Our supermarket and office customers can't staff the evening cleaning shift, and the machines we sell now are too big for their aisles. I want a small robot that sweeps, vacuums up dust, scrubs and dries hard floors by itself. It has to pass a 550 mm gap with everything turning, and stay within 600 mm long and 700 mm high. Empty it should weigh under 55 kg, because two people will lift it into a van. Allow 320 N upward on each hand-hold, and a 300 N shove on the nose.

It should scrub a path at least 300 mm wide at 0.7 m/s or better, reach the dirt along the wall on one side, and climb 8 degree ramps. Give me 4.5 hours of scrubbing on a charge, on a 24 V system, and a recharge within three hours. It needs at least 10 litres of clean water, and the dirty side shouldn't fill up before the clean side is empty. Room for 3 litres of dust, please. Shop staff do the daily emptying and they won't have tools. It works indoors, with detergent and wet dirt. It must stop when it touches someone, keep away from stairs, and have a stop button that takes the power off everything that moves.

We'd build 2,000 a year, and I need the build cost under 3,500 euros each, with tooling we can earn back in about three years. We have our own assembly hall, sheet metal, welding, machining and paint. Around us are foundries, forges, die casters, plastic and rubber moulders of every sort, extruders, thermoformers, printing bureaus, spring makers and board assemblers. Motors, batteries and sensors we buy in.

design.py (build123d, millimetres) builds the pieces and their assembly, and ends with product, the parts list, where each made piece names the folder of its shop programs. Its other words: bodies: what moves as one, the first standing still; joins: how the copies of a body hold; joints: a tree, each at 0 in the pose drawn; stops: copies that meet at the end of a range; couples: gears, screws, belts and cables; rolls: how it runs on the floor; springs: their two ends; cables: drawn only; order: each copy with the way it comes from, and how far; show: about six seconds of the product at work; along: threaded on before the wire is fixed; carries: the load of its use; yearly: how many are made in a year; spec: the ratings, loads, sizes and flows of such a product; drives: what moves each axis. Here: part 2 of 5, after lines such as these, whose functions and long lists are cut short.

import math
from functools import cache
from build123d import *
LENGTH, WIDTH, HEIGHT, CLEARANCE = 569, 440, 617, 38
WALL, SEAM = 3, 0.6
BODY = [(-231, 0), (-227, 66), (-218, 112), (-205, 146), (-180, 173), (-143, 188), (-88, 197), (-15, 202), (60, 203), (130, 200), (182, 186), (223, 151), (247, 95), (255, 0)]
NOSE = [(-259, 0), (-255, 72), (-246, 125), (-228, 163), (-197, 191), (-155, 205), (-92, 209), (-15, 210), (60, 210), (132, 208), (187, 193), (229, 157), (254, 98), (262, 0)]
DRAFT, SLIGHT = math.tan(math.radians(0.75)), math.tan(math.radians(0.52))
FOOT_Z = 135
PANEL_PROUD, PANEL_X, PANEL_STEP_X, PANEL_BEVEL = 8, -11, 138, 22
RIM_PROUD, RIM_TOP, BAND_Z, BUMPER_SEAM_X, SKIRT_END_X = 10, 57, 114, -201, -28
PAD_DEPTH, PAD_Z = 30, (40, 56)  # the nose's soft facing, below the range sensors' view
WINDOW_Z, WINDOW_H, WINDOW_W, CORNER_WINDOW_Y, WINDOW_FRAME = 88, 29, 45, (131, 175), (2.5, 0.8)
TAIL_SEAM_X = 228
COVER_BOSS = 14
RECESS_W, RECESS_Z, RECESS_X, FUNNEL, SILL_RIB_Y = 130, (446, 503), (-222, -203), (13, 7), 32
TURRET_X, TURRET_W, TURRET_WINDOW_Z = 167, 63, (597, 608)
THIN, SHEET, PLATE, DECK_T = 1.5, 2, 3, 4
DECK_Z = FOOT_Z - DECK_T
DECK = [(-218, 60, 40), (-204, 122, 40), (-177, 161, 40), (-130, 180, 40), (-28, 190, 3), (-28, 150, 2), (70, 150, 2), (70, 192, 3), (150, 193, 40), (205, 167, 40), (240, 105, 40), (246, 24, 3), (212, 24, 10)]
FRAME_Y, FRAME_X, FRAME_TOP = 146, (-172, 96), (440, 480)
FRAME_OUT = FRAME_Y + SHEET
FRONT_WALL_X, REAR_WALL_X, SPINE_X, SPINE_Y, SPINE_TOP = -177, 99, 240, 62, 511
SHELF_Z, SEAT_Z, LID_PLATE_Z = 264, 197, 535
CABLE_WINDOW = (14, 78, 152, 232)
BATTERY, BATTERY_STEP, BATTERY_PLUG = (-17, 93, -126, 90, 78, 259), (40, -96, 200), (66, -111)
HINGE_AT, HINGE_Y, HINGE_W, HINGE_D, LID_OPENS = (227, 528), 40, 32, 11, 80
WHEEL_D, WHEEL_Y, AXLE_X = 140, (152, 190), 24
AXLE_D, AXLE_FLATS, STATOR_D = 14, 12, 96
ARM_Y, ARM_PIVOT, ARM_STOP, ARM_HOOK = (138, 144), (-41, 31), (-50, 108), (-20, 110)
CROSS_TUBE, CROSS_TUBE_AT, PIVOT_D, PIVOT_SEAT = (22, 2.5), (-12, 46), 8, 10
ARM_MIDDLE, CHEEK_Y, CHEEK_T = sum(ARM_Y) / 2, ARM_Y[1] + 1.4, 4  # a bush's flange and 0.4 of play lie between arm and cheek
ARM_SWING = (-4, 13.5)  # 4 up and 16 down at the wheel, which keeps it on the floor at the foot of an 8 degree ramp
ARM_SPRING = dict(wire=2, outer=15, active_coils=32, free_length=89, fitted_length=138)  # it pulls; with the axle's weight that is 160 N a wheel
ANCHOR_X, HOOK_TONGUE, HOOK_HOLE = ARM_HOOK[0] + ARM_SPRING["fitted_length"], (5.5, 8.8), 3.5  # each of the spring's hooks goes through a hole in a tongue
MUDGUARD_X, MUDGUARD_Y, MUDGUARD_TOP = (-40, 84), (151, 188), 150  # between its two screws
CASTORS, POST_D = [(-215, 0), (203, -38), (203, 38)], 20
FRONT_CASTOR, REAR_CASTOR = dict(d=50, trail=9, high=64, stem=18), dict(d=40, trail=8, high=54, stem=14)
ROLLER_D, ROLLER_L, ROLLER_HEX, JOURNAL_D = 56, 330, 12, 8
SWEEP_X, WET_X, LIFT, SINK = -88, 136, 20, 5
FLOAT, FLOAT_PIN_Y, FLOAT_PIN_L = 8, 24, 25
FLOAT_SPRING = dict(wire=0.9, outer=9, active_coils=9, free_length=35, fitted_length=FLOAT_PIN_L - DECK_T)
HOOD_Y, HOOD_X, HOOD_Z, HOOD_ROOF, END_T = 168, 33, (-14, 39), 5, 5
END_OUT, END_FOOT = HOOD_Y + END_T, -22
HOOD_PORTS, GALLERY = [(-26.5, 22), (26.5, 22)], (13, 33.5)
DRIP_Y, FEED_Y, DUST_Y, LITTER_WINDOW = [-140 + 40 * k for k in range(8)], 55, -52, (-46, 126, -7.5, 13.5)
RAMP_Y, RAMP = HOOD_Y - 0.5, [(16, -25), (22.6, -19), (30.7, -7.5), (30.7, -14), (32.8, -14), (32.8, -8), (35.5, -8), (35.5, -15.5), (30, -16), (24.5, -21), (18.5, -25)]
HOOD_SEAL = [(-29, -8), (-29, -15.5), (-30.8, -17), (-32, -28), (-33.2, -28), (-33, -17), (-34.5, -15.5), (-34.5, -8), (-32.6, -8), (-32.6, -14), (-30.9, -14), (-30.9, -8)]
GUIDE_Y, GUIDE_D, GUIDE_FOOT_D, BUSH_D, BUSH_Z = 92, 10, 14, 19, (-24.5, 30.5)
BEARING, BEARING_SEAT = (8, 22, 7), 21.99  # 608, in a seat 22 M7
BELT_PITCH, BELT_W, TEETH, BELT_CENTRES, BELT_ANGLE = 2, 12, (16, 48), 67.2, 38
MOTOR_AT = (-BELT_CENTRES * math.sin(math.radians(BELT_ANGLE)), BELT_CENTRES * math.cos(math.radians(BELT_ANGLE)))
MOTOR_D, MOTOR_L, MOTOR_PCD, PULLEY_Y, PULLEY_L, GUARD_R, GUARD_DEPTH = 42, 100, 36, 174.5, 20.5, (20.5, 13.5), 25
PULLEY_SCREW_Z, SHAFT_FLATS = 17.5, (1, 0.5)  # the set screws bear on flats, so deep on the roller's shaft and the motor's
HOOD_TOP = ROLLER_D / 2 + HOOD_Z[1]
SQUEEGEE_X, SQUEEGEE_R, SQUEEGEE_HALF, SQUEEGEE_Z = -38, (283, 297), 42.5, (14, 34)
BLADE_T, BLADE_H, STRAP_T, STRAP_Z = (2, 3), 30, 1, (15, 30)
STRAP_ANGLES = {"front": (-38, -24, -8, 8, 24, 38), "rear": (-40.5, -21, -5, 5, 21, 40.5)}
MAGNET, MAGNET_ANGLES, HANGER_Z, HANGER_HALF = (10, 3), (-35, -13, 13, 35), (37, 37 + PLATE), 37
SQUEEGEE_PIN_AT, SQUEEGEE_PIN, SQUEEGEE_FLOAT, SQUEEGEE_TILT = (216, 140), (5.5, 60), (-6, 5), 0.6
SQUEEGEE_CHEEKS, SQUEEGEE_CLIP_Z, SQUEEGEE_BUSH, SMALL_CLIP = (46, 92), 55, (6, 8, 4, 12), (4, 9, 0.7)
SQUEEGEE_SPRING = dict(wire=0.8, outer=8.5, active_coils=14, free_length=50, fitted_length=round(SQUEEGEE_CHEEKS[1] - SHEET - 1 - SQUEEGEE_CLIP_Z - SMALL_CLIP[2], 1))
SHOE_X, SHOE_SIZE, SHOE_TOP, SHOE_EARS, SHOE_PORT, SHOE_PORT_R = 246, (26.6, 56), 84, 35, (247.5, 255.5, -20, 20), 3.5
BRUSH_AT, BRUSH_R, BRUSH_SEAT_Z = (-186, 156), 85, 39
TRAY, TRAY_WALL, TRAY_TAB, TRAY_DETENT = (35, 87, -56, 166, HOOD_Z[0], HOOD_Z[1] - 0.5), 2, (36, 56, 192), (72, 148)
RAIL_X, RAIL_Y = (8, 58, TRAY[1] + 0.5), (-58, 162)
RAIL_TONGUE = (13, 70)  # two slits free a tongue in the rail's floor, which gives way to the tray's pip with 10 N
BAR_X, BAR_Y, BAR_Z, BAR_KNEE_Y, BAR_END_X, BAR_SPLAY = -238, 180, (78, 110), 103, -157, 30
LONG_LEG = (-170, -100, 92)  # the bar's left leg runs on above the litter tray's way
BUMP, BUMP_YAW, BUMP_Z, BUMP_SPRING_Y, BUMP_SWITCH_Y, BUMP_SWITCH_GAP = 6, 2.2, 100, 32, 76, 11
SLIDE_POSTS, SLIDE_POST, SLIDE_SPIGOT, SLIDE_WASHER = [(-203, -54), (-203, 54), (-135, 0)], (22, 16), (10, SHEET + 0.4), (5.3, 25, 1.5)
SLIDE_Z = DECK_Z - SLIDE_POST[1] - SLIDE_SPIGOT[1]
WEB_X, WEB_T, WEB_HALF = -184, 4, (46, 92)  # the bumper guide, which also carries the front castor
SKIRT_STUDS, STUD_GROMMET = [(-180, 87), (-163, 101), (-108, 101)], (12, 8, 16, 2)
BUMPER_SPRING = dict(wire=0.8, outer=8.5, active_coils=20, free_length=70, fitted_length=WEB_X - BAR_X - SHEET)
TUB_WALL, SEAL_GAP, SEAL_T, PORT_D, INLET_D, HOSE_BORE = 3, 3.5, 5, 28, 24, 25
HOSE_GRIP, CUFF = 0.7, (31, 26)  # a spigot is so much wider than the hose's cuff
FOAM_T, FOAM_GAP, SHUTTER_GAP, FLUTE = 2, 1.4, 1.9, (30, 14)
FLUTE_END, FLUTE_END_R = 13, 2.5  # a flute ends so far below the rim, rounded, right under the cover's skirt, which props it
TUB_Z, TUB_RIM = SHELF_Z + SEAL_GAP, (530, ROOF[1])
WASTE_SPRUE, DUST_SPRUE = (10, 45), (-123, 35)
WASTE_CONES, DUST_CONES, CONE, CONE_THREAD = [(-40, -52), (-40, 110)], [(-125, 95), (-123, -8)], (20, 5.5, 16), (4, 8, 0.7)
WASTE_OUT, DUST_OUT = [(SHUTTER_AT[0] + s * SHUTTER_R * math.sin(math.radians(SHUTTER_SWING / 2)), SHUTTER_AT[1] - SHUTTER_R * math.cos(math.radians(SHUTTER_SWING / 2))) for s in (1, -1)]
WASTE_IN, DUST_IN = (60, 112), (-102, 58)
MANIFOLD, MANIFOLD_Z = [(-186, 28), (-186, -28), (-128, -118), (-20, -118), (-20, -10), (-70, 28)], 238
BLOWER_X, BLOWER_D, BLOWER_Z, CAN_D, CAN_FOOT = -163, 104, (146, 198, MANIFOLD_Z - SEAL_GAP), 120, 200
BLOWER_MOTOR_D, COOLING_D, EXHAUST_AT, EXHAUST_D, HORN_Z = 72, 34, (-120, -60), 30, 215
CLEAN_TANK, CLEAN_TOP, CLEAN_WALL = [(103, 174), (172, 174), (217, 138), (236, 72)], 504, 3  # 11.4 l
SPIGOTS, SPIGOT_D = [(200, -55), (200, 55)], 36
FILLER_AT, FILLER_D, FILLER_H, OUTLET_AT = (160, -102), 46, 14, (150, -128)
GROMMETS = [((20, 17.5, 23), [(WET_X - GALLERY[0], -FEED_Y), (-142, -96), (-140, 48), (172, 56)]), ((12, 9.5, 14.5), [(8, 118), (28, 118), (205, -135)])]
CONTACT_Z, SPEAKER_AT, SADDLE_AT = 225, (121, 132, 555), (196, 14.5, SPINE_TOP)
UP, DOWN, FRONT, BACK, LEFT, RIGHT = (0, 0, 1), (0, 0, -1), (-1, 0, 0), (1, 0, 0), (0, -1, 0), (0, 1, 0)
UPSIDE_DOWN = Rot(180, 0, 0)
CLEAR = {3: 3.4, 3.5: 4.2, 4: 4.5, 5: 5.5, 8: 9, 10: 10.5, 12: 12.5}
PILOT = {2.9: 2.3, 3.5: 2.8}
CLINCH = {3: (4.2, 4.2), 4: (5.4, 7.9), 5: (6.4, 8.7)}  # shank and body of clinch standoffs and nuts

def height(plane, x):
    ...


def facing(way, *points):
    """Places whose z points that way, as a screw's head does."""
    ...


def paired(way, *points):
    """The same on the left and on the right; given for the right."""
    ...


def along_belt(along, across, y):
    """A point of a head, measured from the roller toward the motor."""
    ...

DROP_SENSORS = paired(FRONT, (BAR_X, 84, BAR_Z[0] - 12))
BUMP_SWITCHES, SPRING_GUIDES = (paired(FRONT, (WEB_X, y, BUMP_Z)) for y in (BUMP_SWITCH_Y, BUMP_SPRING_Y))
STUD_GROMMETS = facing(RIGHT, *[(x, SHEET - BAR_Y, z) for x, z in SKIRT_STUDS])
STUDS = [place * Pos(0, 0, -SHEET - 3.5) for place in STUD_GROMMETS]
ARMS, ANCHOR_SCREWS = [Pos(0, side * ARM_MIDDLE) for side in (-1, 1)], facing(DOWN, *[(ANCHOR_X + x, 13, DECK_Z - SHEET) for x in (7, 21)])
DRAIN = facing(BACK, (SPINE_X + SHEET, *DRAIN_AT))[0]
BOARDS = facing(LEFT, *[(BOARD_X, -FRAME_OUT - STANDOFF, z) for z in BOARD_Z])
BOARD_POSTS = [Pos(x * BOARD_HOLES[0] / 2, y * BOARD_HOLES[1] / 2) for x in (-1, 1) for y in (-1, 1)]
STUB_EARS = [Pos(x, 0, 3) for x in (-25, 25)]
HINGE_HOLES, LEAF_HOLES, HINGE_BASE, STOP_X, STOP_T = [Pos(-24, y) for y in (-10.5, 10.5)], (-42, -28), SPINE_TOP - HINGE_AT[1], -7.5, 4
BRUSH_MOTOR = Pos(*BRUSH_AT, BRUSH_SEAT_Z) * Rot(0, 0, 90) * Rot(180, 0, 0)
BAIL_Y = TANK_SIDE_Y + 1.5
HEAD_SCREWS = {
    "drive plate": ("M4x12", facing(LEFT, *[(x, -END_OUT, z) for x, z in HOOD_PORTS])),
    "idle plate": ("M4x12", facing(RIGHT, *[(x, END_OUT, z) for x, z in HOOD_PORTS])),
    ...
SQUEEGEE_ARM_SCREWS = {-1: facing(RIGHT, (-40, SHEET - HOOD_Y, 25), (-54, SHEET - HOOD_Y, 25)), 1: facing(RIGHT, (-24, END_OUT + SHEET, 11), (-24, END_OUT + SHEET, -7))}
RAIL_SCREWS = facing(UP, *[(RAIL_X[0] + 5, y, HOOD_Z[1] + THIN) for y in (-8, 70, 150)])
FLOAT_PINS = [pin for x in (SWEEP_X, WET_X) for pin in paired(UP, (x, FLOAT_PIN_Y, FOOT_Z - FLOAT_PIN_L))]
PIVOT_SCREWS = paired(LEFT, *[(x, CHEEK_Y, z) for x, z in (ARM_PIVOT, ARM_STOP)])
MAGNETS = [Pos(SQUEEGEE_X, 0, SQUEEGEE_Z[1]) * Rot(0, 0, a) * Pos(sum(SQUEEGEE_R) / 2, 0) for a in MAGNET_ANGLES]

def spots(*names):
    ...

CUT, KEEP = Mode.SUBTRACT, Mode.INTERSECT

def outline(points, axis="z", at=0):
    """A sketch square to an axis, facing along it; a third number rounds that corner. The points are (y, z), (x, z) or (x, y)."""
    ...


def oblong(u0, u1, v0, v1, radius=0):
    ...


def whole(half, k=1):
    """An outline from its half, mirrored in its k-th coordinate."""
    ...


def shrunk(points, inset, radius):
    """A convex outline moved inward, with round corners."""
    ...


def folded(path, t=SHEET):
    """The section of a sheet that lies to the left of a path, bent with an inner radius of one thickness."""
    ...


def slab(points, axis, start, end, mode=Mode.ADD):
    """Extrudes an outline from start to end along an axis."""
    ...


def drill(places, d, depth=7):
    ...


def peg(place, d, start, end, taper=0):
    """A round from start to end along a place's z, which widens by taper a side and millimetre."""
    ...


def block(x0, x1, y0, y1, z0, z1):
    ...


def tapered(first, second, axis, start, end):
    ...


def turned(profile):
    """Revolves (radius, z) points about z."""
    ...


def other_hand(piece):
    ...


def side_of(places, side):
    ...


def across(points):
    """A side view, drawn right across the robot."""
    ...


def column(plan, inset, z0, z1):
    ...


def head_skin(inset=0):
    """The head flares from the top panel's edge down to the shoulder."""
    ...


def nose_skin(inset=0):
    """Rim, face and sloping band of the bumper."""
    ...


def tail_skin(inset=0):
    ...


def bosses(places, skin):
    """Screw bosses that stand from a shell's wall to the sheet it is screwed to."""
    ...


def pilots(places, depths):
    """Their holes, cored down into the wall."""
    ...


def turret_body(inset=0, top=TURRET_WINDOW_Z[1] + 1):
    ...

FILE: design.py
def turret_windows():
    (z0, z1), half = TURRET_WINDOW_Z, TURRET_W / 2 - 6
    window = lambda mid: [(mid - half, z0), (mid + half, z0), (mid + half + 0.3, z1 + 4), (mid - half - 0.3, z1 + 4)]
    return [Solid.extrude(outline(window(TURRET_X), "y", -50), (0, 100, 0)), Solid.extrude(outline(window(0), "x", TURRET_X - 50), (100, 0, 0))]


def make_turret():
    foot = LID_PLATE_Z + SHEET
    with BuildPart() as turret:
        add(turret_body())
        x = spots("turret")[0].position.X
        slab(oblong(x - 7, x + 7, -TURRET_W / 2 - 13, TURRET_W / 2 + 13, 5), "z", foot, foot + 2.5)
        add([turret_body(2.4), *turret_windows()], mode=CUT)
        drill(spots("turret"), CLEAR[4])
    return turret.part


def make_turret_cap():
    rim = HEIGHT - TURRET_WINDOW_Z[1] - 1
    with BuildPart() as cap:
        with BuildSketch():
            RectangleRounded(TURRET_W + 1, TURRET_W + 1, 9.5)
        extrude(amount=rim, taper=2)
        fillet(cap.edges().group_by(Axis.Z)[-1], 3.5)
        with BuildSketch():
            RectangleRounded(TURRET_W - 4.4, TURRET_W - 4.4, 6.8)
        extrude(amount=rim - 2.4, taper=2, mode=CUT)
    return cap.part


def bezel_body(inset=0):
    """Its cheeks and sill close in on the camera like a funnel."""
    y, z0, z1, (front, throat), (cheek, sill) = RECESS_W / 2 - 0.3 - inset, RECESS_Z[0] + 0.3 + inset, RECESS_Z[1] - inset, RECESS_X, FUNNEL
    sections = [(FRONT_WALL_X - inset, cheek, sill, 1), (throat - inset / 4, 0.4, 0.4, 0.4), (front - inset, 0, 0, 0)]
    return Solid.make_loft([outline(oblong(side - y, y - side, z0 + foot, z1 - head, 2.5 - inset / 2), "x", x).outer_wire() for x, side, foot, head in sections], ruled=True)


def bezel_notch():
    return tapered(oblong(-5, 5, RECESS_Z[0] - 5, RECESS_Z[0] + 10), oblong(-5.5, 5.5, RECESS_Z[0] - 5, RECESS_Z[0] + 10.5), "x", FRONT_WALL_X - 13, FRONT_WALL_X + 5)


def sill_rib(y):
    foot = RECESS_Z[0]
    return tapered(oblong(y - 1, y + 1, foot, foot + 9.9), oblong(y - 0.6, y + 0.6, foot, foot + 3.5), "x", FRONT_WALL_X - 1.5, RECESS_X[1] - 8) & bezel_body(1)


def make_camera_bezel():
    with BuildPart() as bezel:
        add(bezel_body())
        add(bezel_body(2), mode=CUT)
        add([sill_rib(y) for y in (-SILL_RIB_Y, SILL_RIB_Y)])
        add(head_skin(0.3), mode=KEEP)
        drill(spots("camera"), CLEAR[4])
        add(bezel_notch(), mode=CUT)  # the cable's way
    return bezel.part


def band_trim():
    return column(BODY, 2, BAND_Z + 8, FOOT_Z + 20)


def bumper_window(y0, y1, grow=0):
    return Solid.extrude(outline(oblong(y0 - grow, y1 + grow, WINDOW_Z - WINDOW_H / 2 - grow, WINDOW_Z + WINDOW_H / 2 + grow, 1.5 + grow), "x", BUMPER_SEAM_X), (-100, 0, 0))


def make_bumper():
    (frame, step), middle, corners = WINDOW_FRAME, (-WINDOW_W / 2, WINDOW_W / 2), (CORNER_WINDOW_Y, [-y for y in reversed(CORNER_WINDOW_Y)])
    with BuildPart() as bumper:
        add(nose_skin())
        add([bumper_window(*corner, frame) & nose_skin(-step) for corner in corners])  # the corner windows' frames stand proud, the middle one's is sunk
        add([nose_skin(WALL), bumper_window(*middle, frame) - nose_skin(step)], mode=CUT)
        add(block(-300, BUMPER_SEAM_X, -300, 300, CLEARANCE, FOOT_Z - SEAM), mode=KEEP)
        add(band_trim(), mode=CUT)
        add(bosses(spots("bumper"), nose_skin))
        add(pilots(spots("bumper"), (19, 13.6)), mode=CUT)
        add([bumper_window(*window) for window in (middle, *corners)], mode=CUT)
    return bumper.part


def make_nose_pad():
    """Foam on the bumper's rim, equally deep ahead of all of it, so that it adds no width."""
    with BuildPart() as pad:
        add(column(NOSE, -RIM_PROUD, *PAD_Z).moved(Pos(-PAD_DEPTH, 0)))
        add(block(-400, BUMPER_SEAM_X - 2, -300, 300, 0, 200), mode=KEEP)
        add(nose_skin(-0.1), mode=CUT)
    return pad.part


def ahead_of_skirt():
    return Solid.extrude(outline([(-400, -300), (BUMPER_SEAM_X + SEAM - 100 * SLIGHT, -300), (BUMPER_SEAM_X + SEAM + 200 * SLIGHT, 0), (-400, 0)]), (0, 0, 300))


def skirt(screws, depths):
    with BuildPart() as part:
        add(nose_skin())
        add(nose_skin(WALL), mode=CUT)
        add(block(-300, SKIRT_END_X, -300, -100, CLEARANCE, FOOT_Z - SEAM), mode=KEEP)
        add([band_trim(), ahead_of_skirt()], mode=CUT)
        add(bosses(screws, nose_skin))
        add(pilots(screws, depths), mode=CUT)
    return part.part


def make_left_skirt():
    """It pulls off its three studs' grommets, and is the litter tray's door."""
    return skirt([stud * Pos(0, 0, SHEET) for stud in STUDS], (12.5, 18.5, 23.5))


def make_right_skirt():
    return other_hand(skirt(facing(RIGHT, *[(p.position.X, -p.position.Y, p.position.Z) for p in spots("skirt")]), (16.5, 22)))


def behind(x, lean):
    """What lies behind a seam of the low covers, which leans for draft."""
    return across([(x - lean * DECK_Z, 0), (400, 0), (400, 200), (x + lean * (200 - DECK_Z), 200)])


def corner_zone():
    return behind(PANEL_STEP_X + SEAM, -SLIGHT) - behind(TAIL_SEAM_X, SLIGHT)


def tail_zone():
    return behind(TAIL_SEAM_X + SEAM, SLIGHT)


def tail_shell(zone, screws):
    """A part of the low cover round the tail, with pads that reach under the deck."""
    with BuildPart() as cover:
        add(tail_skin())
        add(tail_skin(WALL), mode=CUT)
        add(zone & block(0, 300, -300, 300, CLEARANCE, 200), mode=KEEP)
        add(column(BODY, 3, DECK_Z - 10, DECK_Z + 10), mode=CUT)
        with BuildSketch(Plane.XY.offset(DECK_Z - WALL)):
            for p in screws:
                with Locations(Pos(p.position.X, p.position.Y) * Rot(0, 0, math.degrees(math.atan2(p.position.Y, p.position.X - 90))) * Pos(6, 0)):
                    RectangleRounded(26, 16, 4)
        extrude(amount=WALL)
        if screws[0].position.Z > DECK_Z:  # bosses for screws that come from above
            add([peg(p, 7.5, -DECK_T - 1, -DECK_T - COVER_BOSS, -SLIGHT) for p in screws])
            add(pilots(screws, (DECK_T + COVER_BOSS + 1,)), mode=CUT)
        else:
            drill(screws, CLEAR[4])
    return cover.part


@cache
def make_left_corner_cover():
    return tail_shell(corner_zone() & block(0, 300, -300, -100, 0, 200), side_of(spots("corner cover"), -1))


def make_right_corner_cover():
    return other_hand(make_left_corner_cover())


def make_tail_cover():
    return tail_shell(tail_zone(), spots("tail cover"))


# ---------------------------------------------------------------- frame
def flipped(points, side):
    return [(side * p[0], *p[1:]) for p in points]


def make_deck():
    x0, x1, y0, y1 = BATTERY[:4]
    with BuildPart() as deck:
        slab(whole(DECK), "z", DECK_Z, FOOT_Z)
        slab(oblong(x0 - 2, x1 + 2, y0 - 2, y1 + 2, 2), "z", DECK_Z, FOOT_Z, CUT)
        with BuildSketch(Plane.XY.offset(DECK_Z)):
            with Locations((BLOWER_X, 0)):
                Circle(COOLING_D / 2)
            with Locations(EXHAUST_AT):
                Circle(PORT_D / 2)
            with Locations((SWEEP_X, 0), (WET_X, 0)):
                Circle(14.5)
                with Locations((0, -GUIDE_Y), (0, GUIDE_Y)):
                    Circle(BUSH_D / 2 + 0.3)
            with Locations((SWEEP_X - 3, 1 - DUST_Y)):
                Circle(19)
            for (hole, _, _), places in GROMMETS:
                with Locations(*places):
                    Circle(hole / 2)
        extrude(amount=DECK_T, mode=CUT)
        drill(spots("cradle", "seat", "sweep guide bush", "wet guide bush", "frame foot", "mudguard", "tail cover", "panel foot", "pump", "valve", "flow sensor", "silencer", "spring anchor"), 4, 12)
        drill(spots("bumper guide", "slide post"), 5, 25)
        drill(spots("rear drop sensor"), CLEAR[3])
        drill(spots("spine foot", "brush bracket"), CLEAR[4])
        drill(spots("corner cover"), CLEAR[3.5])
        drill([pin * Pos(0, 0, FLOAT_PIN_L) for pin in FLOAT_PINS], 6.3)
        drill(spots("arm bracket"), CLEAR[5])
        drill(spots("castor post"), CLEAR[8])
    return deck.part


def side_frame(side):
    (x0, x1), (low, high), bend = FRAME_X, FRAME_TOP, 2 * SHEET
    with BuildPart() as frame:
        web = [(x0, FOOT_Z + bend, 3), (x1, FOOT_Z + bend), (x1, high - bend, 6), (10, high - bend, 10), (-60, low - bend, 10), (-126, low - bend, 8), (x0, 408, 3)]
        slab(web, "y", side * FRAME_Y, side * FRAME_OUT)
        for start, end in ((-148, -30), (72, x1)):
            slab(flipped(folded([(FRAME_Y, FOOT_Z + 10), (FRAME_Y, FOOT_Z), (FRAME_Y + 22, FOOT_Z)]), side), "x", start, end)
        for screw, top in zip(side_of(spots("collar"), side), FRAME_TOP):
            slab(flipped(folded([(FRAME_Y + 25, top), (FRAME_Y, top), (FRAME_Y, top - 10)]), side), "x", screw.position.X - 14, screw.position.X + 14)
        for window in (oblong(-118, -38, 170, 228, 10), oblong(-118, -38, 305, 365, 10), oblong(*CABLE_WINDOW, 10)):
            slab(window, "y", side * FRAME_Y, side * FRAME_OUT, CUT)
        drill(spots("front wall", "rear wall", "module"), CLINCH[4][0])
        drill(spots("grip"), CLINCH[5][0])
        drill([board * post for board in BOARDS for post in BOARD_POSTS], CLINCH[3][0], 10)
        drill(spots("shelf", "frame foot", "mudguard"), CLEAR[4])
        drill(spots("collar"), CLEAR[3.5])
    return frame.part


def make_left_frame():
    return side_frame(-1)


def make_right_frame():
    return side_frame(1)


def make_shelf():
    x0, _, y0, y1 = BATTERY[:4]
    with BuildPart() as shelf:
        slab(folded([(FRAME_Y, SHELF_Z - 22), (FRAME_Y, SHELF_Z), (-FRAME_Y, SHELF_Z), (-FRAME_Y, SHELF_Z - 22)]), "x", *FRAME_X)
        slab(oblong(MANIFOLD[0][0] - 4, FRAME_X[0] + 10, -60, 40, 5), "z", SHELF_Z - SHEET, SHELF_Z)
        slab(oblong(x0 - 2, FRAME_X[1] + 10, y0 - 2, y1 + 2, 3), "z", SHELF_Z - SHEET, SHELF_Z, CUT)  # the battery lifts out here
        drill([Pos(*port, SHELF_Z) for port in (WASTE_OUT, DUST_OUT)], PORT_D)
        drill([Pos(*port, SHELF_Z) for port in (WASTE_IN, DUST_IN)], INLET_D)
        drill(spots("cone"), CLEAR[4])
        drill([Pos(*DUST_SPRUE, SHELF_Z)], 8)  # room for what is left of the dust box's sprue
        drill(spots("shelf", "shelf stub"), CLINCH[4][0])
        drill(spots("manifold"), CLEAR[3.5])
    return shelf.part


def make_front_wall():
    x, y = FRONT_WALL_X, FRAME_OUT + SHEET
    with BuildPart() as wall:
        slab(folded([(x + 22, y), (x, y), (x, -y), (x + 22, -y)]), "z", 155, 408)
        slab(whole([(FRAME_Y, 400), (FRAME_Y, 410, 2), (70, RECESS_Z[1] - 3, 8)], 0), "x", x, x + SHEET)
        for window in (oblong(-100, 100, 120, SHELF_Z + 8, 12), oblong(-92, 92, 298, 425, 16)):
            slab(window, "x", x, x + SHEET, CUT)
        drill(spots("front wall", "camera"), CLEAR[4])
        drill(spots("front shell"), CLEAR[3.5])
    return wall.part


def make_rear_wall():
    x, y = REAR_WALL_X + SHEET, FRAME_OUT + SHEET
    with BuildPart() as wall:
        slab(folded([(x - 22, -y), (x, -y), (x, y), (x - 22, y)]), "z", 270, 400)
        slab(whole([(FRAME_Y, 390), (FRAME_Y, 470, 10), (SPINE_Y, SPINE_TOP + 18, 10)], 0), "x", REAR_WALL_X, x)
        for side in (-1, 1):
            slab(oblong(side * 16, side * 112, 298, 455, 16), "x", REAR_WALL_X, x, CUT)
        drill(spots("rear wall", "spine top"), CLEAR[4])
    return wall.part


def make_tank_seat():
    under, x0 = SEAT_Z - SHEET, CLEAN_TANK[0][0]
    with BuildPart() as seat:
        slab(folded(whole([(-FRAME_Y - 22, FOOT_Z), (-FRAME_Y, FOOT_Z), (-FRAME_Y, under)], 0)), "x", x0, 177)
        slab(whole([(170, FRAME_Y - SHEET), (179, FRAME_Y - SHEET, 2), (SPINE_X - 2 * SHEET, SPINE_Y, 10)]), "z", under, SEAT_Z)
        slab(folded([(SPINE_X, SEAT_Z - 22), (SPINE_X, SEAT_Z), (SPINE_X - 10, SEAT_Z)]), "y", -26, 26)
        drill([Pos(*OUTLET_AT, SEAT_Z)], 26)
        drill([Pos(*at, SEAT_Z) for at in SPIGOTS], SPIGOT_D + 4)
        drill(spots("seat"), CLEAR[4])
        drill(spots("spring anchor"), CLEAR[4], 9)  # room for the screws' tips
        drill(spots("spine seat"), CLINCH[4][0])
    return seat.part


def make_spine():
    back, front = SPINE_X + SHEET, REAR_WALL_X + 2 * SHEET
    with BuildPart() as spine:
        slab(folded([(back - 22, FOOT_Z), (back, FOOT_Z), (back, SPINE_TOP), (front, SPINE_TOP), (front, SPINE_TOP + 18)]), "y", -SPINE_Y, SPINE_Y)
        for window in (oblong(-36, 36, 100, 170, 10), oblong(-30, 30, 310, 420, 12)):
            slab(window, "x", back - 30, back, CUT)
        drill(spots("spine foot", "spine top", "rear panel", "contacts", "hinge foot"), CLINCH[4][0], 10)
        drill(spots("spine seat"), CLEAR[4])
        drill([DRAIN], CLEAR[12], 3)
    return spine.part


def make_lid_stop():
    """Lies on a hinge's foot; the leaf's tail meets its tongue."""
    with BuildPart() as stop:
        slab(whole([(-32, HINGE_W / 2, 2), (-16.5, HINGE_W / 2, 1), (-16.5, 5.5), (STOP_X, 5.5)]), "z", 0, STOP_T)
        drill(HINGE_HOLES, CLEAR[4])
    return stop.part


def make_cradle():
    (x0, x1, y0, y1, floor, _), flange = BATTERY, DECK_Z - SHEET
    with BuildPart() as cradle:
        slab(folded([(y0 - 19, flange), (y0 - 3, flange), (y0 - 3, floor - SHEET), (y1 + 3, floor - SHEET), (y1 + 3, flange), (y1 + 19, flange)]), "x", x0, x1)
        add(block(AXLE_X - 16, AXLE_X + 22, y0 - 10, y0 + 26, floor - 8, floor + 14), mode=CUT)  # room for the left axle's end and its lead
        drill(spots("cradle"), CLEAR[4])
        drill(spots("battery"), CLEAR[5])
    return cradle.part


def make_lid_plate():
    x, y, _ = SPEAKER_AT
    with BuildPart() as plate:
        slab(folded(whole([(-y - SHEET, LID_PLATE_Z + 35), (-y - SHEET, LID_PLATE_Z)], 0)), "x", x - 15, x + 15)
        slab(whole([(x + 10, y - SHEET), (x + 19, y - SHEET, 3), (221, 60, 8)]), "z", LID_PLATE_Z, LID_PLATE_Z + SHEET)
        slab(oblong(205, 230, -22, 22, 4), "z", LID_PLATE_Z, LID_PLATE_Z + SHEET, CUT)  # ways for the leads
        drill(facing(UP, (TURRET_X + 12, -12, LID_PLATE_Z)) + paired(RIGHT, SPEAKER_AT), 12)
        drill(spots("turret"), CLINCH[4][0])
        drill(spots("crown"), CLEAR[3.5])
        drill(spots("hinge leaf"), CLEAR[4])
        drill(spots("lidar"), CLEAR[3])
    return plate.part


# ---------------------------------------------------------------- running gear
def arm_bracket(side):
    (x, z), outer = ARM_PIVOT, CHEEK_Y + CHEEK_T
    with BuildPart() as bracket:
        slab(flipped(folded([(outer, 100), (outer, DECK_Z), (118, DECK_Z)], CHEEK_T), side), "x", -80, -30)
        slab([(-80, 110), (-30, 110), (-30, 100, 10), (-20, 86, 10), (-18, 52, 20), (x + 7, z - 10, 8), (x - 10, z - 10, 8), (x - 10, 90, 8), (-80, 100)], "y", side * CHEEK_Y, side * outer)
        drill(PIVOT_SCREWS, 6.1)
        drill(spots("arm bracket"), CLINCH[5][0], 9)
    return bracket.part


def make_left_arm_bracket():
    return arm_bracket(-1)


def make_right_arm_bracket():
    return arm_bracket(1)


def hook_tongue(x, way):
    (length, high), z = HOOK_TONGUE, ARM_HOOK[1]
    return [(x, z - high / 2), (x + way * length, z - high / 2, 4), (x + way * length, z + high / 2, 4), (x, z + high / 2)]


def make_spring_anchor():
    x, z, half = ANCHOR_X, ARM_HOOK[1], SHEET / 2
    with BuildPart() as anchor:
        slab(folded([(half, DECK_Z - 10), (half, DECK_Z - SHEET), (20, DECK_Z - SHEET)]), "x", x, x + 28)
        slab([(x, DECK_Z - 10), (x + 28, DECK_Z - 10), (x + 10, z - 9, 4), (x, z - 9, 2), *hook_tongue(x, -1)], "y", -half, half)
        drill(facing(RIGHT, (x + 0.6, 0, z)), HOOK_HOLE)
        drill(ANCHOR_SCREWS, CLEAR[4])
    return anchor.part


def make_wheel_arm():
    (x, z), (hook_x, hook_z), half = ARM_PIVOT, ARM_HOOK, (ARM_Y[1] - ARM_Y[0]) / 2
    first, last = (Vector(ARM_PIVOT) + (Vector(ARM_STOP) - Vector(ARM_PIVOT)).rotate(Axis.Z, swing) for swing in ARM_SWING)
    with BuildPart() as arm:
        slab([(x - 10, z - 10, 9), (x + 11, z - 10, 30), (2, 31, 17), (48, 62, 14), (36, 92, 14), (hook_x, 72, 16), *hook_tongue(hook_x, 1), (hook_x, hook_z + 9, 2), (-78, hook_z + 9, 9), (-78, 94, 9), (x - 8, 94, 8)], "y", -half, half)
        with BuildSketch(Plane.XZ):
            with Locations((AXLE_X, WHEEL_D / 2)):
                Circle(AXLE_D / 2 + 0.1)
                Rectangle(2 * AXLE_D, AXLE_FLATS + 0.2, mode=KEEP)
            with Locations(ARM_PIVOT):
                Circle(PIVOT_SEAT / 2)
            with Locations(CROSS_TUBE_AT):
                Circle(CROSS_TUBE[0] / 2 + 0.1)
            with Locations((hook_x + 0.2, hook_z)):
                Circle(HOOK_HOLE / 2)
            with Locations((first + last) / 2):  # the stop pin's slot
                SlotOverall((last - first).length + PIVOT_D, PIVOT_D + 2, rotation=math.degrees(math.atan2((last - first).Y, (last - first).X)))
        extrude(amount=half, both=True, mode=CUT)
    return arm.part


def make_mudguard():
    """Roofs a wheel's notch in the deck, and keeps its spray out of the bay of the electrics."""
    (x0, x1), foot = MUDGUARD_X, FOOT_Z + SHEET
    with BuildPart() as guard:
        slab(folded([(x0 - 8, foot), (x0 + 13, foot), (x0 + 13, MUDGUARD_TOP), (x1 - 13, MUDGUARD_TOP), (x1 - 13, foot), (x1 + 8, foot)], THIN), "y", *MUDGUARD_Y)
        drill(spots("mudguard"), CLEAR[4])
    return guard.part


def chamfered(d, length, edge=0.5):
    """The outside of a turned round, as (radius, z) points."""
    return [(d / 2 - edge, 0), (d / 2, edge), (d / 2, length - edge), (d / 2 - edge, length)]


def tapped(place, d, depth, pitch):
    """A blind tapped hole that goes in against a place's z."""
    return [peg(place, d, 0, -depth), peg(place, round(d - pitch, 1), 0, -depth - 3 * pitch)]


POST_L, POST_THREADS = DECK_Z - REAR_CASTOR["high"], ((10, 17, 1.5), (8, 16, 1.25))
GUIDE_SHOULDER, GUIDE_GROOVE = FOOT_Z + BUSH_Z[0] - LIFT - HOOD_TOP, FOOT_Z + BUSH_Z[1] + SINK - HOOD_TOP
GUIDE_L, GUIDE_THREAD, GUIDE_PLAY, GUIDE_RELIEF, CLIP_GROOVE = GUIDE_GROOVE + 3, (5, 12, 0.8), 0.01, 9.5, (8, 1.05)
HANDLE_L, HANDLE_THREAD = round(2 * BAIL_Y, 1), (4, 12, 0.7)


def tube(bore, outer, length):
    with BuildPart() as part:
        turned(oblong(bore / 2, outer / 2, 0, length))
    return part.part


def coil(spring):
    return tube(spring["outer"] - 2 * spring["wire"], spring["outer"], spring["fitted_length"])


def make_cross_tube():
    d, wall = CROSS_TUBE
    return tube(d - 2 * wall, d, 2 * ARM_Y[1])


def make_arm_spring():
    return coil(ARM_SPRING)


def make_castor_post():
    with BuildPart() as post:
        turned([(0, 0), *chamfered(POST_D, POST_L), (0, POST_L)])
        add(tapped(UPSIDE_DOWN, *POST_THREADS[0]) + tapped(Pos(0, 0, POST_L), *POST_THREADS[1]), mode=CUT)
    return post.part


# ---------------------------------------------------------------- the bumper's works and the side brush's bracket
def make_bumper_bar():
    corner, (step, end, low) = BAR_X + (BAR_Y - BAR_KNEE_Y) * math.tan(math.radians(BAR_SPLAY)), LONG_LEG
    (x, y), (rear, _), r, yaw = SLIDE_POSTS[1], SLIDE_POSTS[2], SLIDE_SPIGOT[0] / 2, math.radians(BUMP_YAW)
    aside = r + (rear - x + BUMP / 2) * math.sin(yaw) + y * (1 - math.cos(yaw))
    with BuildPart() as bar:
        slab(folded([(BAR_END_X, BAR_Y), (corner, BAR_Y), (BAR_X, BAR_KNEE_Y), (BAR_X, -BAR_KNEE_Y), (corner, -BAR_Y), (end, -BAR_Y)]), "z", *BAR_Z)
        slab(oblong(step, end + 10, BAR_Z[0] - 10, low, 4), "y", -BAR_Y, SHEET - BAR_Y, CUT)
        for sensor in DROP_SENSORS:
            slab(oblong(sensor.position.Y - 12, sensor.position.Y + 12, sensor.position.Z - 8, BAR_Z[0] + 6, 3), "x", BAR_X, BAR_X + SHEET)
        # The top plate, with a window round each front post and a fork round the rear one
        slab(folded([(BAR_X + SHEET, BAR_Z[1] - 5), (BAR_X + SHEET, SLIDE_Z), (BAR_X + 10, SLIDE_Z)]), "y", 5 - BAR_KNEE_Y, BAR_KNEE_Y - 5)
        fork = [(rear + 11, 15, 3), (rear + 11, r + 0.2, 1), (rear - 14, r + 0.2, 5)]
        slab(whole([(BAR_X + 10, BAR_KNEE_Y - 5), (x + 11, y + 18, 6), (x + 11, 15, 3), *fork]), "z", SLIDE_Z, SLIDE_Z + SHEET)
        for side in (-1, 1):
            slab(oblong(x - r - BUMP, x + r, side * y - aside, side * y + aside, r), "z", SLIDE_Z, SLIDE_Z + SHEET, CUT)
        drill(spots("bumper", "skirt"), CLEAR[3.5])
        drill(spots("range sensor", "drop sensor"), CLEAR[3])
        drill(STUD_GROMMETS, STUD_GROMMET[0])
    return bar.part


def make_bumper_guide():
    """A Z of plate under the deck: its web holds the bumper's springs and switches, and its foot the front castor."""
    (narrow, wide), (x, _), foot, back = WEB_HALF, CASTORS[0], FRONT_CASTOR["high"], WEB_X + WEB_T
    with BuildPart() as guide:
        slab(folded([(x - 14, foot), (back, foot), (back, foot + 12)], WEB_T), "y", -narrow, narrow)
        slab(whole([(narrow, foot + 12), (wide, foot + 20, 4), (wide, DECK_Z - 12)], 0), "x", WEB_X, back)
        slab(folded([(back, DECK_Z - 14), (back, DECK_Z - WEB_T), (WEB_X + 28, DECK_Z - WEB_T)], WEB_T), "y", -wide, wide)
        slab(oblong(-19, 19, SLIDE_Z - 5, DECK_Z + 10, 4), "x", WEB_X, WEB_X + 30, CUT)  # the bar's fork passes here
        drill([Pos(x, 0, foot + WEB_T)], CLEAR[10])
        drill(spots("bumper guide"), CLEAR[5])
        drill(BUMP_SWITCHES, CLEAR[12])
        drill(SPRING_GUIDES, 3)
    return guide.part


def make_slide_post():
    (d, length), (spigot, step), bore = SLIDE_POST, SLIDE_SPIGOT, CLEAR[5] / 2
    with BuildPart() as post:
        turned([(bore, 0), (spigot / 2, 0), (spigot / 2, step), (d / 2 - 0.5, step), (d / 2, step + 0.5), (d / 2, step + length), (bore, step + length)])
    return post.part


def make_bumper_spring():
    return coil(BUMPER_SPRING)


def make_float_spring():
    return coil(FLOAT_SPRING)


def make_squeegee_spring():
    return coil(SQUEEGEE_SPRING)


def make_brush_bracket():
    (x, y), floor = BRUSH_AT, BRUSH_SEAT_Z - SHEET
    with BuildPart() as bracket:
        slab(folded([(x - 22, floor), (x + 26, floor), (x + 26, DECK_Z), (x, DECK_Z)]), "y", y - 43, y + 18.5)
        slab(oblong(y, y + 30, DECK_Z - 16, DECK_Z + 10, 3), "x", x - 10, x + 30, CUT)
        drill([BRUSH_MOTOR], 14)
        drill(spots("brush motor"), CLEAR[4])
        drill(spots("brush bracket"), CLINCH[4][0])
    return bracket.part


# ---------------------------------------------------------------- cleaning heads
HOOD_THREAD, GUIDE_HOLE, GALLERY_D, DRIP_D, FEED_THREAD = (4, 10, 0.7), 5.1, 4.5, 0.8, 6


def head_spots(*names):
    return [place for name in names for place in HEAD_SCREWS[name][1]]


def hood_section(gallery):
    """The extruded hood; the wet one has a water gallery in its front shoulder."""
    foot, top = HOOD_Z
    inside = [(HOOD_X - 2.5, foot), (HOOD_X - 2.5, 14), (22, 20), (22, 31.5), (19.6, top - HOOD_ROOF)]
    front = inside[:3] + [(22, 29.5), (7.5, 29.5), (7.5, top - HOOD_ROOF)] if gallery else inside
    return whole([(-HOOD_X, foot), (-HOOD_X, 24), (-19, top)], 0) + front + flipped(inside, -1)[::-1]


def hood_ends():
    return [p * Pos(0, 0, -END_T) for p in head_spots("drive plate", "idle plate")]


def hood(gallery):
    with BuildPart() as part:
        slab(hood_section(gallery), "y", -HOOD_Y, HOOD_Y)
        add([hole for end in hood_ends() for hole in tapped(end, *HOOD_THREAD)], mode=CUT)
        drill(head_spots("guide pin"), GUIDE_HOLE, HOOD_ROOF + 1)
    return part.part


HOOD_STUB_HOLES = facing(UP, *[(0, DUST_Y + ear.position.X, HOOD_Z[1]) for ear in STUB_EARS])
RAIL_HOLES = [screw * Pos(0, 0, -THIN) for screw in RAIL_SCREWS]

def make_sweep_hood():
    with BuildPart() as part:
        add(hood(False))
        slab(oblong(*LITTER_WINDOW, 5), "x", HOOD_X - 4, HOOD_X + 1, CUT)
        drill([Pos(0, DUST_Y, HOOD_Z[1])], INLET_D, HOOD_ROOF + 1)
        drill(HOOD_STUB_HOLES + RAIL_HOLES, 4, HOOD_ROOF + 1)
    return part.part


def make_litter_ramp():
    """A rubber lip pushed onto the hood's front edge; it gives way to litter, and leads what the roller throws up through the window."""
    with BuildPart() as ramp:
        slab(RAMP, "y", -RAMP_Y, RAMP_Y)
    return ramp.part


def make_hood_seal():
    """A rubber lip pushed onto the hood's rear edge, which trails on the floor."""
    with BuildPart() as seal:
        slab(HOOD_SEAL, "y", -RAMP_Y, RAMP_Y)
    return seal.part


def make_wet_hood():
    x, z = GALLERY
    with BuildPart() as part:
        add(hood(True))
        drill(facing(RIGHT, (x, 0, z)), GALLERY_D, HOOD_Y)
        add([peg(Pos(x, y, z), DRIP_D, 0, -6) for y in DRIP_Y], mode=CUT)
        add(peg(Pos(x, FEED_Y, HOOD_Z[1]), 5, 0, -FEED_THREAD), mode=CUT)
    return part.part


def end_plate(shape, side, screws):
    with BuildPart() as plate:
        slab([(-HOOD_X, END_FOOT, 4), (HOOD_X, END_FOOT, 4), *shape], "y", side * HOOD_Y, side * END_OUT)
        drill(facing(RIGHT, (0, side * HOOD_Y, 0)), BEARING_SEAT)
        drill(head_spots(screws), CLEAR[4])
        drill(SQUEEGEE_ARM_SCREWS[side], 4, 9)
    return plate.part


def make_drive_plate():
    with BuildPart() as plate:
        add(end_plate([(HOOD_X, 30, 8), (-28, 78, 12), (-67, 78, 22), (-67, 19.5, 8), (-45, 19.5, 3), (-43, 4, 6)], -1, "drive plate"))
        # The motor can be shifted 0.7 each way to tension the belt
        drill(facing(LEFT, (MOTOR_AT[0], -HOOD_Y, MOTOR_AT[1])), 23.4)
        drill(head_spots("roller motor"), CLEAR[4])
        drill(head_spots("guard"), 4, 9)
    return plate.part


def make_idle_plate():
    return end_plate([(HOOD_X, 27, 4), (21, HOOD_Z[1], 4), (-21, HOOD_Z[1], 4), (-HOOD_X, 27, 4)], 1, "idle plate")


SHAFT_ENDS, SHAFT_SHOULDER, SHAFT_NECK_D, HEX_END = (-PULLEY_Y - PULLEY_L, END_OUT + 0.5), END_OUT + 0.5 - BEARING[2], 11, ROLLER_L / 2 - 1
SHAFT_PLAY = 0.4  # at the idle end's shoulder, for the sawn length of the hood
RING_SEAT_D, PULLEY_SEAT_D = JOURNAL_D + 0.009, JOURNAL_D - 0.01  # m5 and g6
SHAFT_FLAT_L, SQUEEGEE_PIN_THREAD, SMALL_GROOVE_W = 9, (3, 8.5, 0.5), 0.75


def make_roller_shaft():
    r, slip, neck, step = RING_SEAT_D / 2, PULLEY_SEAT_D / 2, SHAFT_NECK_D / 2, -SHAFT_ENDS[1]
    with BuildPart() as shaft:
        with BuildSketch():
            RegularPolygon(ROLLER_HEX / 2, 6, major_radius=False)
        extrude(amount=HEX_END, both=True)
        z0, z1 = SHAFT_ENDS
        turned([(0, z0), (slip - 0.5, z0), (slip, z0 + 0.5), (slip, step), (r, step), (r, -SHAFT_SHOULDER), (neck, -SHAFT_SHOULDER),
                (neck, SHAFT_SHOULDER - SHAFT_PLAY), (r, SHAFT_SHOULDER - SHAFT_PLAY), (r, z1 - 0.5), (r - 0.5, z1), (0, z1)])
        add(block(JOURNAL_D / 2 - SHAFT_FLATS[0], 6, -6, 6, z0 - 1, z0 + SHAFT_FLAT_L), mode=CUT)
    return shaft.part


def make_guide_pin():
    foot, r = GUIDE_FOOT_D / 2, (GUIDE_D - GUIDE_PLAY) / 2
    root, top = CLIP_GROOVE[0] / 2, GUIDE_GROOVE + CLIP_GROOVE[1]
    groove = [(r, GUIDE_GROOVE), (root, GUIDE_GROOVE), (root, top), (r, top)]  # for an E-clip, DIN 6799 - 8
    relief = [(GUIDE_RELIEF / 2, GUIDE_SHOULDER), (GUIDE_RELIEF / 2, GUIDE_SHOULDER + CLIP_GROOVE[1]), (r, GUIDE_SHOULDER + CLIP_GROOVE[1])]  # the grinding wheel runs out here
    with BuildPart() as pin:
        turned([(0, 0), (foot - 0.5, 0), (foot, 0.5), (foot, GUIDE_SHOULDER), *relief, *groove, (r, GUIDE_L - 1), (r - 1, GUIDE_L), (0, GUIDE_L)])
        add(tapped(UPSIDE_DOWN, *GUIDE_THREAD), mode=CUT)
    return pin.part


def two_rounds(r0, r1, at):
    """The outline round the roller's pulley and the motor's, square to y."""
    lean = math.asin((r0 - r1) / BELT_CENTRES)
    s, c = math.sin(lean), math.cos(lean)
    p = [along_belt(a, b, at) for a, b in ((r0 * s, r0 * c), (-r0, 0), (r0 * s, -r0 * c), (BELT_CENTRES + r1 * s, -r1 * c), (BELT_CENTRES + r1, 0), (BELT_CENTRES + r1 * s, r1 * c))]
    return Face(Wire([Edge.make_three_point_arc(*p[:3]), Edge.make_line(p[2], p[3]), Edge.make_three_point_arc(*p[3:]), Edge.make_line(p[5], p[0])]))


def guard_body(inset=0):
    ends = [(-END_OUT + bool(inset), inset), (-END_OUT - GUARD_DEPTH + inset, inset + DRAFT * GUARD_DEPTH)]
    return Solid.make_loft([two_rounds(GUARD_R[0] - by, GUARD_R[1] - by, y).outer_wire() for y, by in ends], ruled=True)


def make_belt_guard():
    with BuildPart() as guard:
        add(guard_body())
        with BuildSketch(Plane(origin=along_belt(30, 0, -END_OUT), x_dir=along_belt(0, 1, 0), z_dir=LEFT)):
            SlotOverall(57, 11)
        extrude(amount=2)
        add(guard_body(1.8), mode=CUT)
        drill(head_spots("guard"), CLEAR[4], 3)
    return guard.part


def squeegee_arm(side, web, tongue):
    """A U whose cheeks carry the bushes of a squeegee pin, with a tongue that is screwed to the head's end plate."""
    x, y = WET_X - SQUEEGEE_PIN_AT[0], SQUEEGEE_PIN_AT[1]
    low, high = (z - ROLLER_D / 2 for z in SQUEEGEE_CHEEKS)
    with BuildPart() as arm:
        slab(flipped(folded([(y - 10, low), (web, low), (web, high), (y - 10, high)]), side), "x", x - 10, x + 10)
        slab([(x + 5, high - 8), (x + 5, low + 6), (x + 14, low + 6, 3), *tongue, (x + 14, high - 8, 3)], "y", side * (web - SHEET), side * web)
        drill(SQUEEGEE_ARM_SCREWS[side], CLEAR[4])
        drill([Pos(x, side * y, high)], SQUEEGEE_BUSH[1], high)
    return arm.part


def make_left_squeegee_arm():
    return squeegee_arm(1, END_OUT + SHEET, [(-46, 19, 6), (-31, -13, 4), (-17, -13, 4), (-17, 16.5, 3), (-32, 16.5, 3), (-32, 32, 8)])


def make_right_squeegee_arm():
    return squeegee_arm(-1, HOOD_Y, [(-60, 19.5, 3), (-34, 19.5, 3), (-34, 30.5, 3), (-58, 30.5, 5)])


def make_squeegee_pin():
    (d, length), groove = SQUEEGEE_PIN, SMALL_CLIP[0]
    r, z = d / 2, SQUEEGEE_CLIP_Z - HANGER_Z[1]
    with BuildPart() as pin:
        turned([(0, 0), (r, 0), (r, z), (groove / 2, z), (groove / 2, z + SMALL_GROOVE_W), (r, z + SMALL_GROOVE_W), (r, length - 0.5), (r - 0.5, length), (0, length)])  # for an E-clip, DIN 6799 - 4
        add(tapped(UPSIDE_DOWN, *SQUEEGEE_PIN_THREAD), mode=CUT)
    return pin.part


def swept(section, half=SQUEEGEE_HALF):
    """A (radius, z) section carried along the squeegee's arc."""
    return Solid.revolve(outline(section, "y"), 2 * half, Axis.Z).moved(Pos(SQUEEGEE_X, 0) * Rot(0, 0, -half))


def carrier_body(inset=0):
    """The channel, or with an inset its room; the walls thin toward the floor."""
    (r0, r1), (z0, z1) = SQUEEGEE_R, SQUEEGEE_Z
    lean, low, top = SLIGHT * (z1 - z0 + 1) * (1 if inset else -1), z0 - bool(inset), z1 - inset
    fan = lambda by: [(SQUEEGEE_X + by / math.sin(math.radians(SQUEEGEE_HALF)) + x, y) for x, y in ((0, 0), *whole([(400, 400 * math.tan(math.radians(SQUEEGEE_HALF)))]))]
    channel = swept([(r0 + inset - lean, low), (r1 - inset + lean, low), (r1 - inset, top), (r0 + inset, top)], SQUEEGEE_HALF + 1)
    return channel & tapered(fan(inset - lean), fan(inset), "z", low, top)


def shoe_plan(inset=0):
    return oblong(SHOE_X - SHOE_SIZE[0] / 2 + inset, SHOE_X + SHOE_SIZE[0] / 2 - inset, inset - SHOE_SIZE[1] / 2, SHOE_SIZE[1] / 2 - inset, 12 - inset)


def strap_rib(radius, angle):
    """Thickens the channel's wall where a strap's screw goes in."""
    rib = tapered(oblong(-2, 2, -3, 3, 1), oblong(-2.2, 2.2, -3.2, 3.2, 1.2), "z", STRAP_Z[0] + 3, SQUEEGEE_Z[1] - 2)
    return rib.moved(Pos(SQUEEGEE_X, 0) * Rot(0, 0, angle) * Pos(radius, 0))


def make_squeegee_carrier(drilled=True):
    roof, (d, thick) = SQUEEGEE_Z[1], MAGNET
    with BuildPart() as carrier:
        add(carrier_body())
        add(carrier_body(2.8), mode=CUT)
        add([strap_rib(r + way * 4, a) for r, way, angles in zip(SQUEEGEE_R, (1, -1), STRAP_ANGLES.values()) for a in angles])
        add(swept(oblong(SQUEEGEE_R[0] + 3, SQUEEGEE_R[1] - 3.5, roof - 5, roof + 5), 3.8), mode=CUT)
        # A cup for each magnet, whose rim goes round the plate's magnet and takes the drag
        add([peg(p, d + 3.6, -2, thick - 0.5, -SLIGHT) for p in MAGNETS] + [peg(p, d + 3, -2, -thick - 2, -SLIGHT) for p in MAGNETS])
        add([peg(p, d + 0.1, -thick, thick, 2 * DRAFT) for p in MAGNETS], mode=CUT)
        if drilled:
            add([peg(p, PILOT[2.9], 0, -STRAP_T - t - 7.5) for strap, t in zip(("front strap", "rear strap"), BLADE_T) for p in spots(strap)], mode=CUT)
    return carrier.part


def make_squeegee_plate():
    with BuildPart() as plate:
        add(swept(oblong(SQUEEGEE_R[0] - 2, SQUEEGEE_R[1] + 2, *HANGER_Z), HANGER_HALF))
        slab(whole([(SHOE_X - SHOE_SIZE[0] / 2 - 1, SHOE_EARS - 5, 10), (SHOE_X - 2, SHOE_EARS + 24)]), "z", *HANGER_Z)
        slab(oblong(*SHOE_PORT, SHOE_PORT_R), "z", *HANGER_Z, CUT)
        drill(spots("shoe"), 4)
        drill(spots("squeegee pin"), CLEAR[3])
    return plate.part


SQUEEGEE_SEAL_T, SQUEEGEE_SEAL = 4, oblong(SHOE_PORT[0] - 4, SHOE_PORT[1] + 4, SHOE_PORT[2] - 5, SHOE_PORT[3] + 5, 7)


def make_squeegee_seal():
    with BuildPart() as seal:
        slab(SQUEEGEE_SEAL, "z", 0, SQUEEGEE_SEAL_T)
        slab(oblong(*SHOE_PORT, SHOE_PORT_R), "z", 0, SQUEEGEE_SEAL_T, CUT)
    return seal.part


def shoe_body(inset=0):
    foot, neck, r = HANGER_Z[1], SHOE_TOP - 22, (HOSE_BORE + HOSE_GRIP) / 2 - inset
    round_at = lambda r: oblong(SHOE_X - r, SHOE_X + r, -r, r, r - 0.05)
    levels = [(shoe_plan(inset), foot - bool(inset)), (shoe_plan(inset + 0.1), foot + 4 - inset / 3), (round_at(r), neck - inset / 3), (round_at(r - 0.27), SHOE_TOP + bool(inset))]
    return Solid.make_loft([outline(plan, "z", z).outer_wire() for plan, z in levels], ruled=True)


def make_suction_shoe():
    with BuildPart() as shoe:
        add(shoe_body())
        slab(oblong(SHOE_X - 6, SHOE_X + 6, -SHOE_EARS - 6, SHOE_EARS + 6, 5.5), "z", HANGER_Z[1], HANGER_Z[1] + 2.5)
        add(shoe_body(2.2), mode=CUT)
        drill(spots("shoe"), CLEAR[4])
    return shoe.part


def strip(r0, r1, z0, z1, screws, notches=()):
    with BuildPart() as part:
        add(swept(oblong(r0, r1, z0, z1)))
        drill(spots(screws), CLEAR[3], 6)
        for angle in notches:
            add(block(r0 - 2, r1 + 2, -BLADE_NOTCH[0] / 2, BLADE_NOTCH[0] / 2, -1, BLADE_NOTCH[1]).moved(Pos(SQUEEGEE_X, 0) * Rot(0, 0, angle)), mode=CUT)
    return part.part


BLADE_NOTCHES, BLADE_NOTCH = range(-36, 37, 8), (6, 5)


def make_front_blade():
    return strip(SQUEEGEE_R[0] - BLADE_T[0], SQUEEGEE_R[0], 0, BLADE_H, "front strap", BLADE_NOTCHES)


def make_rear_blade():
    return strip(SQUEEGEE_R[1], SQUEEGEE_R[1] + BLADE_T[1], 0, BLADE_H, "rear strap")


def make_front_strap():
    return strip(SQUEEGEE_R[0] - BLADE_T[0] - STRAP_T, SQUEEGEE_R[0] - BLADE_T[0], *STRAP_Z, "front strap")


def make_rear_strap():
    return strip(SQUEEGEE_R[1] + BLADE_T[1], SQUEEGEE_R[1] + BLADE_T[1] + STRAP_T, *STRAP_Z, "rear strap")


def tray_body(inset=0):
    x0, x1, y0, y1, z0, z1 = TRAY
    plan = [(x0, y0), (x1, y0), (x1, y1), (x0, y1)]
    return tapered(shrunk(plan, inset + 1, 5), shrunk(plan, inset, 5), "z", z0 + inset, z1 + bool(inset))


def tray_mouth():
    """Wider and lower than the hood's window."""
    y0, y1, sill, _ = LITTER_WINDOW
    return Solid.extrude(outline([(y0 - 2, sill - 1, 3), (y1 + 2, sill - 1, 3), (y1 + 3, 50), (y0 - 3, 50)], "x", TRAY[0] - 10), (15, 0, 0))


def make_litter_tray():
    (x0, x1, y0, y1, z0, z1), (left, right, tip) = TRAY, TRAY_TAB
    with BuildPart() as tray:
        add(tray_body())
        slab(oblong(left, right, y1 - 3, tip), "z", z1 - TRAY_WALL, z1)  # the pull tab and its lip
        add(rib(left, right, tip - TRAY_WALL, tip, z1 - 1, z1 - 12))
        add([tray_body(TRAY_WALL), tray_mouth()], mode=CUT)
        add(rib(x0 + 14, x0 + 15.6, y0 + 1.5, y1 - 1.5, z0 + 1, z0 + 16))  # a dam that keeps the litter from running back
        add(peg(Pos(*TRAY_DETENT, z0), 6.8, 0, -0.8, -1))  # clicks into the rail
    return tray.part


def make_tray_rail():
    """Screwed on the hood; it is the litter tray's roof, front wall and floor."""
    (back, lip, front), (y0, y1), (foot, top) = RAIL_X, RAIL_Y, HOOD_Z
    with BuildPart() as rail:
        slab(folded([(back, top), (front, top), (front, foot), (lip, foot)], THIN), "y", y0, y1)
        slab(oblong(back - 10, 18.5, y0 - 10, DUST_Y + 33, 3), "z", top, top + THIN, CUT)  # room for the hose's stub
        drill(RAIL_SCREWS, CLEAR[4])
        drill([Pos(*TRAY_DETENT, foot)], 7.4)
        with BuildSketch(Plane.XY.offset(foot)), Locations((TRAY_DETENT[0], y1)), GridLocations(RAIL_TONGUE[0] + THIN, 0, 2, 1):
            SlotOverall(2 * RAIL_TONGUE[1], THIN, rotation=90)
        extrude(amount=-THIN, mode=CUT)
    return rail.part


# ---------------------------------------------------------------- water and air
def flutes(plan, grow=0):
    """A flute up the middle of each broad wall, which stiffens it against the suction."""
    def section(x, way, z):
        half, face = FLUTE[0] / 2 + grow - DRAFT * (z - TUB_Z), x + way * (FLUTE[1] + grow + DRAFT * (TUB_RIM[0] - z))
        return oblong(*sorted((x - way * 20, face)), -half, half, 3 + grow)
    ends = lambda x: (TUB_Z - 5, height(TUB_RIM, x) - FLUTE_END + grow)
    bodies = [tapered(*[section(x, way, z) for z in ends(x)], "z", *ends(x)) for (x, _), way in zip(plan, (1, -1))]
    return [body.fillet(FLUTE_END_R + grow, body.edges().group_by(Axis.Z)[-1]) for body in bodies]


def plain_tub(plan, inset=0, flare=DRAFT):
    """The shape of the waste tank or the dust box without its flutes, up past its rim."""
    z0, z1 = TUB_Z + inset, 580
    return tapered(*[shrunk(whole(plan), inset + flare * (TUB_RIM[0] - z), 20) for z in (z0, z1)], "z", z0, z1)


def tub(plan, inset=0):
    return plain_tub(plan, inset).cut(*flutes(plan, inset))


def rib(x0, x1, y0, y1, root, tip):
    """A thin wall that tapers from its root to its tip."""
    lean = SLIGHT * abs(tip - root)
    return tapered(oblong(x0, x1, y0, y1), oblong(x0 + lean, x1 - lean, y0 + lean, y1 - lean), "z", root, tip)


def standpipe(port, top, grow=0):
    return peg(Pos(*port, TUB_Z), PORT_D + 2 * grow, 0, top - TUB_Z, -SLIGHT)


def cone(at, grow=0):
    """A locating cone on the shelf, or with grow the room or the wall round it."""
    foot, tip, high = CONE
    slope = (foot - tip) / 2 / (high - SEAL_GAP)
    return peg(Pos(*at, SHELF_Z), foot + 2 * (grow + slope * SEAL_GAP), 0, high + 0.8 * grow, -slope)


def make_tub_cone():
    foot, tip, high = CONE
    with BuildPart() as part:
        turned([(0, 0), (foot / 2, 0), (foot / 2, SEAL_GAP), (tip / 2, high), (0, high)])
        add(tapped(UPSIDE_DOWN, *CONE_THREAD), mode=CUT)
    return part.part
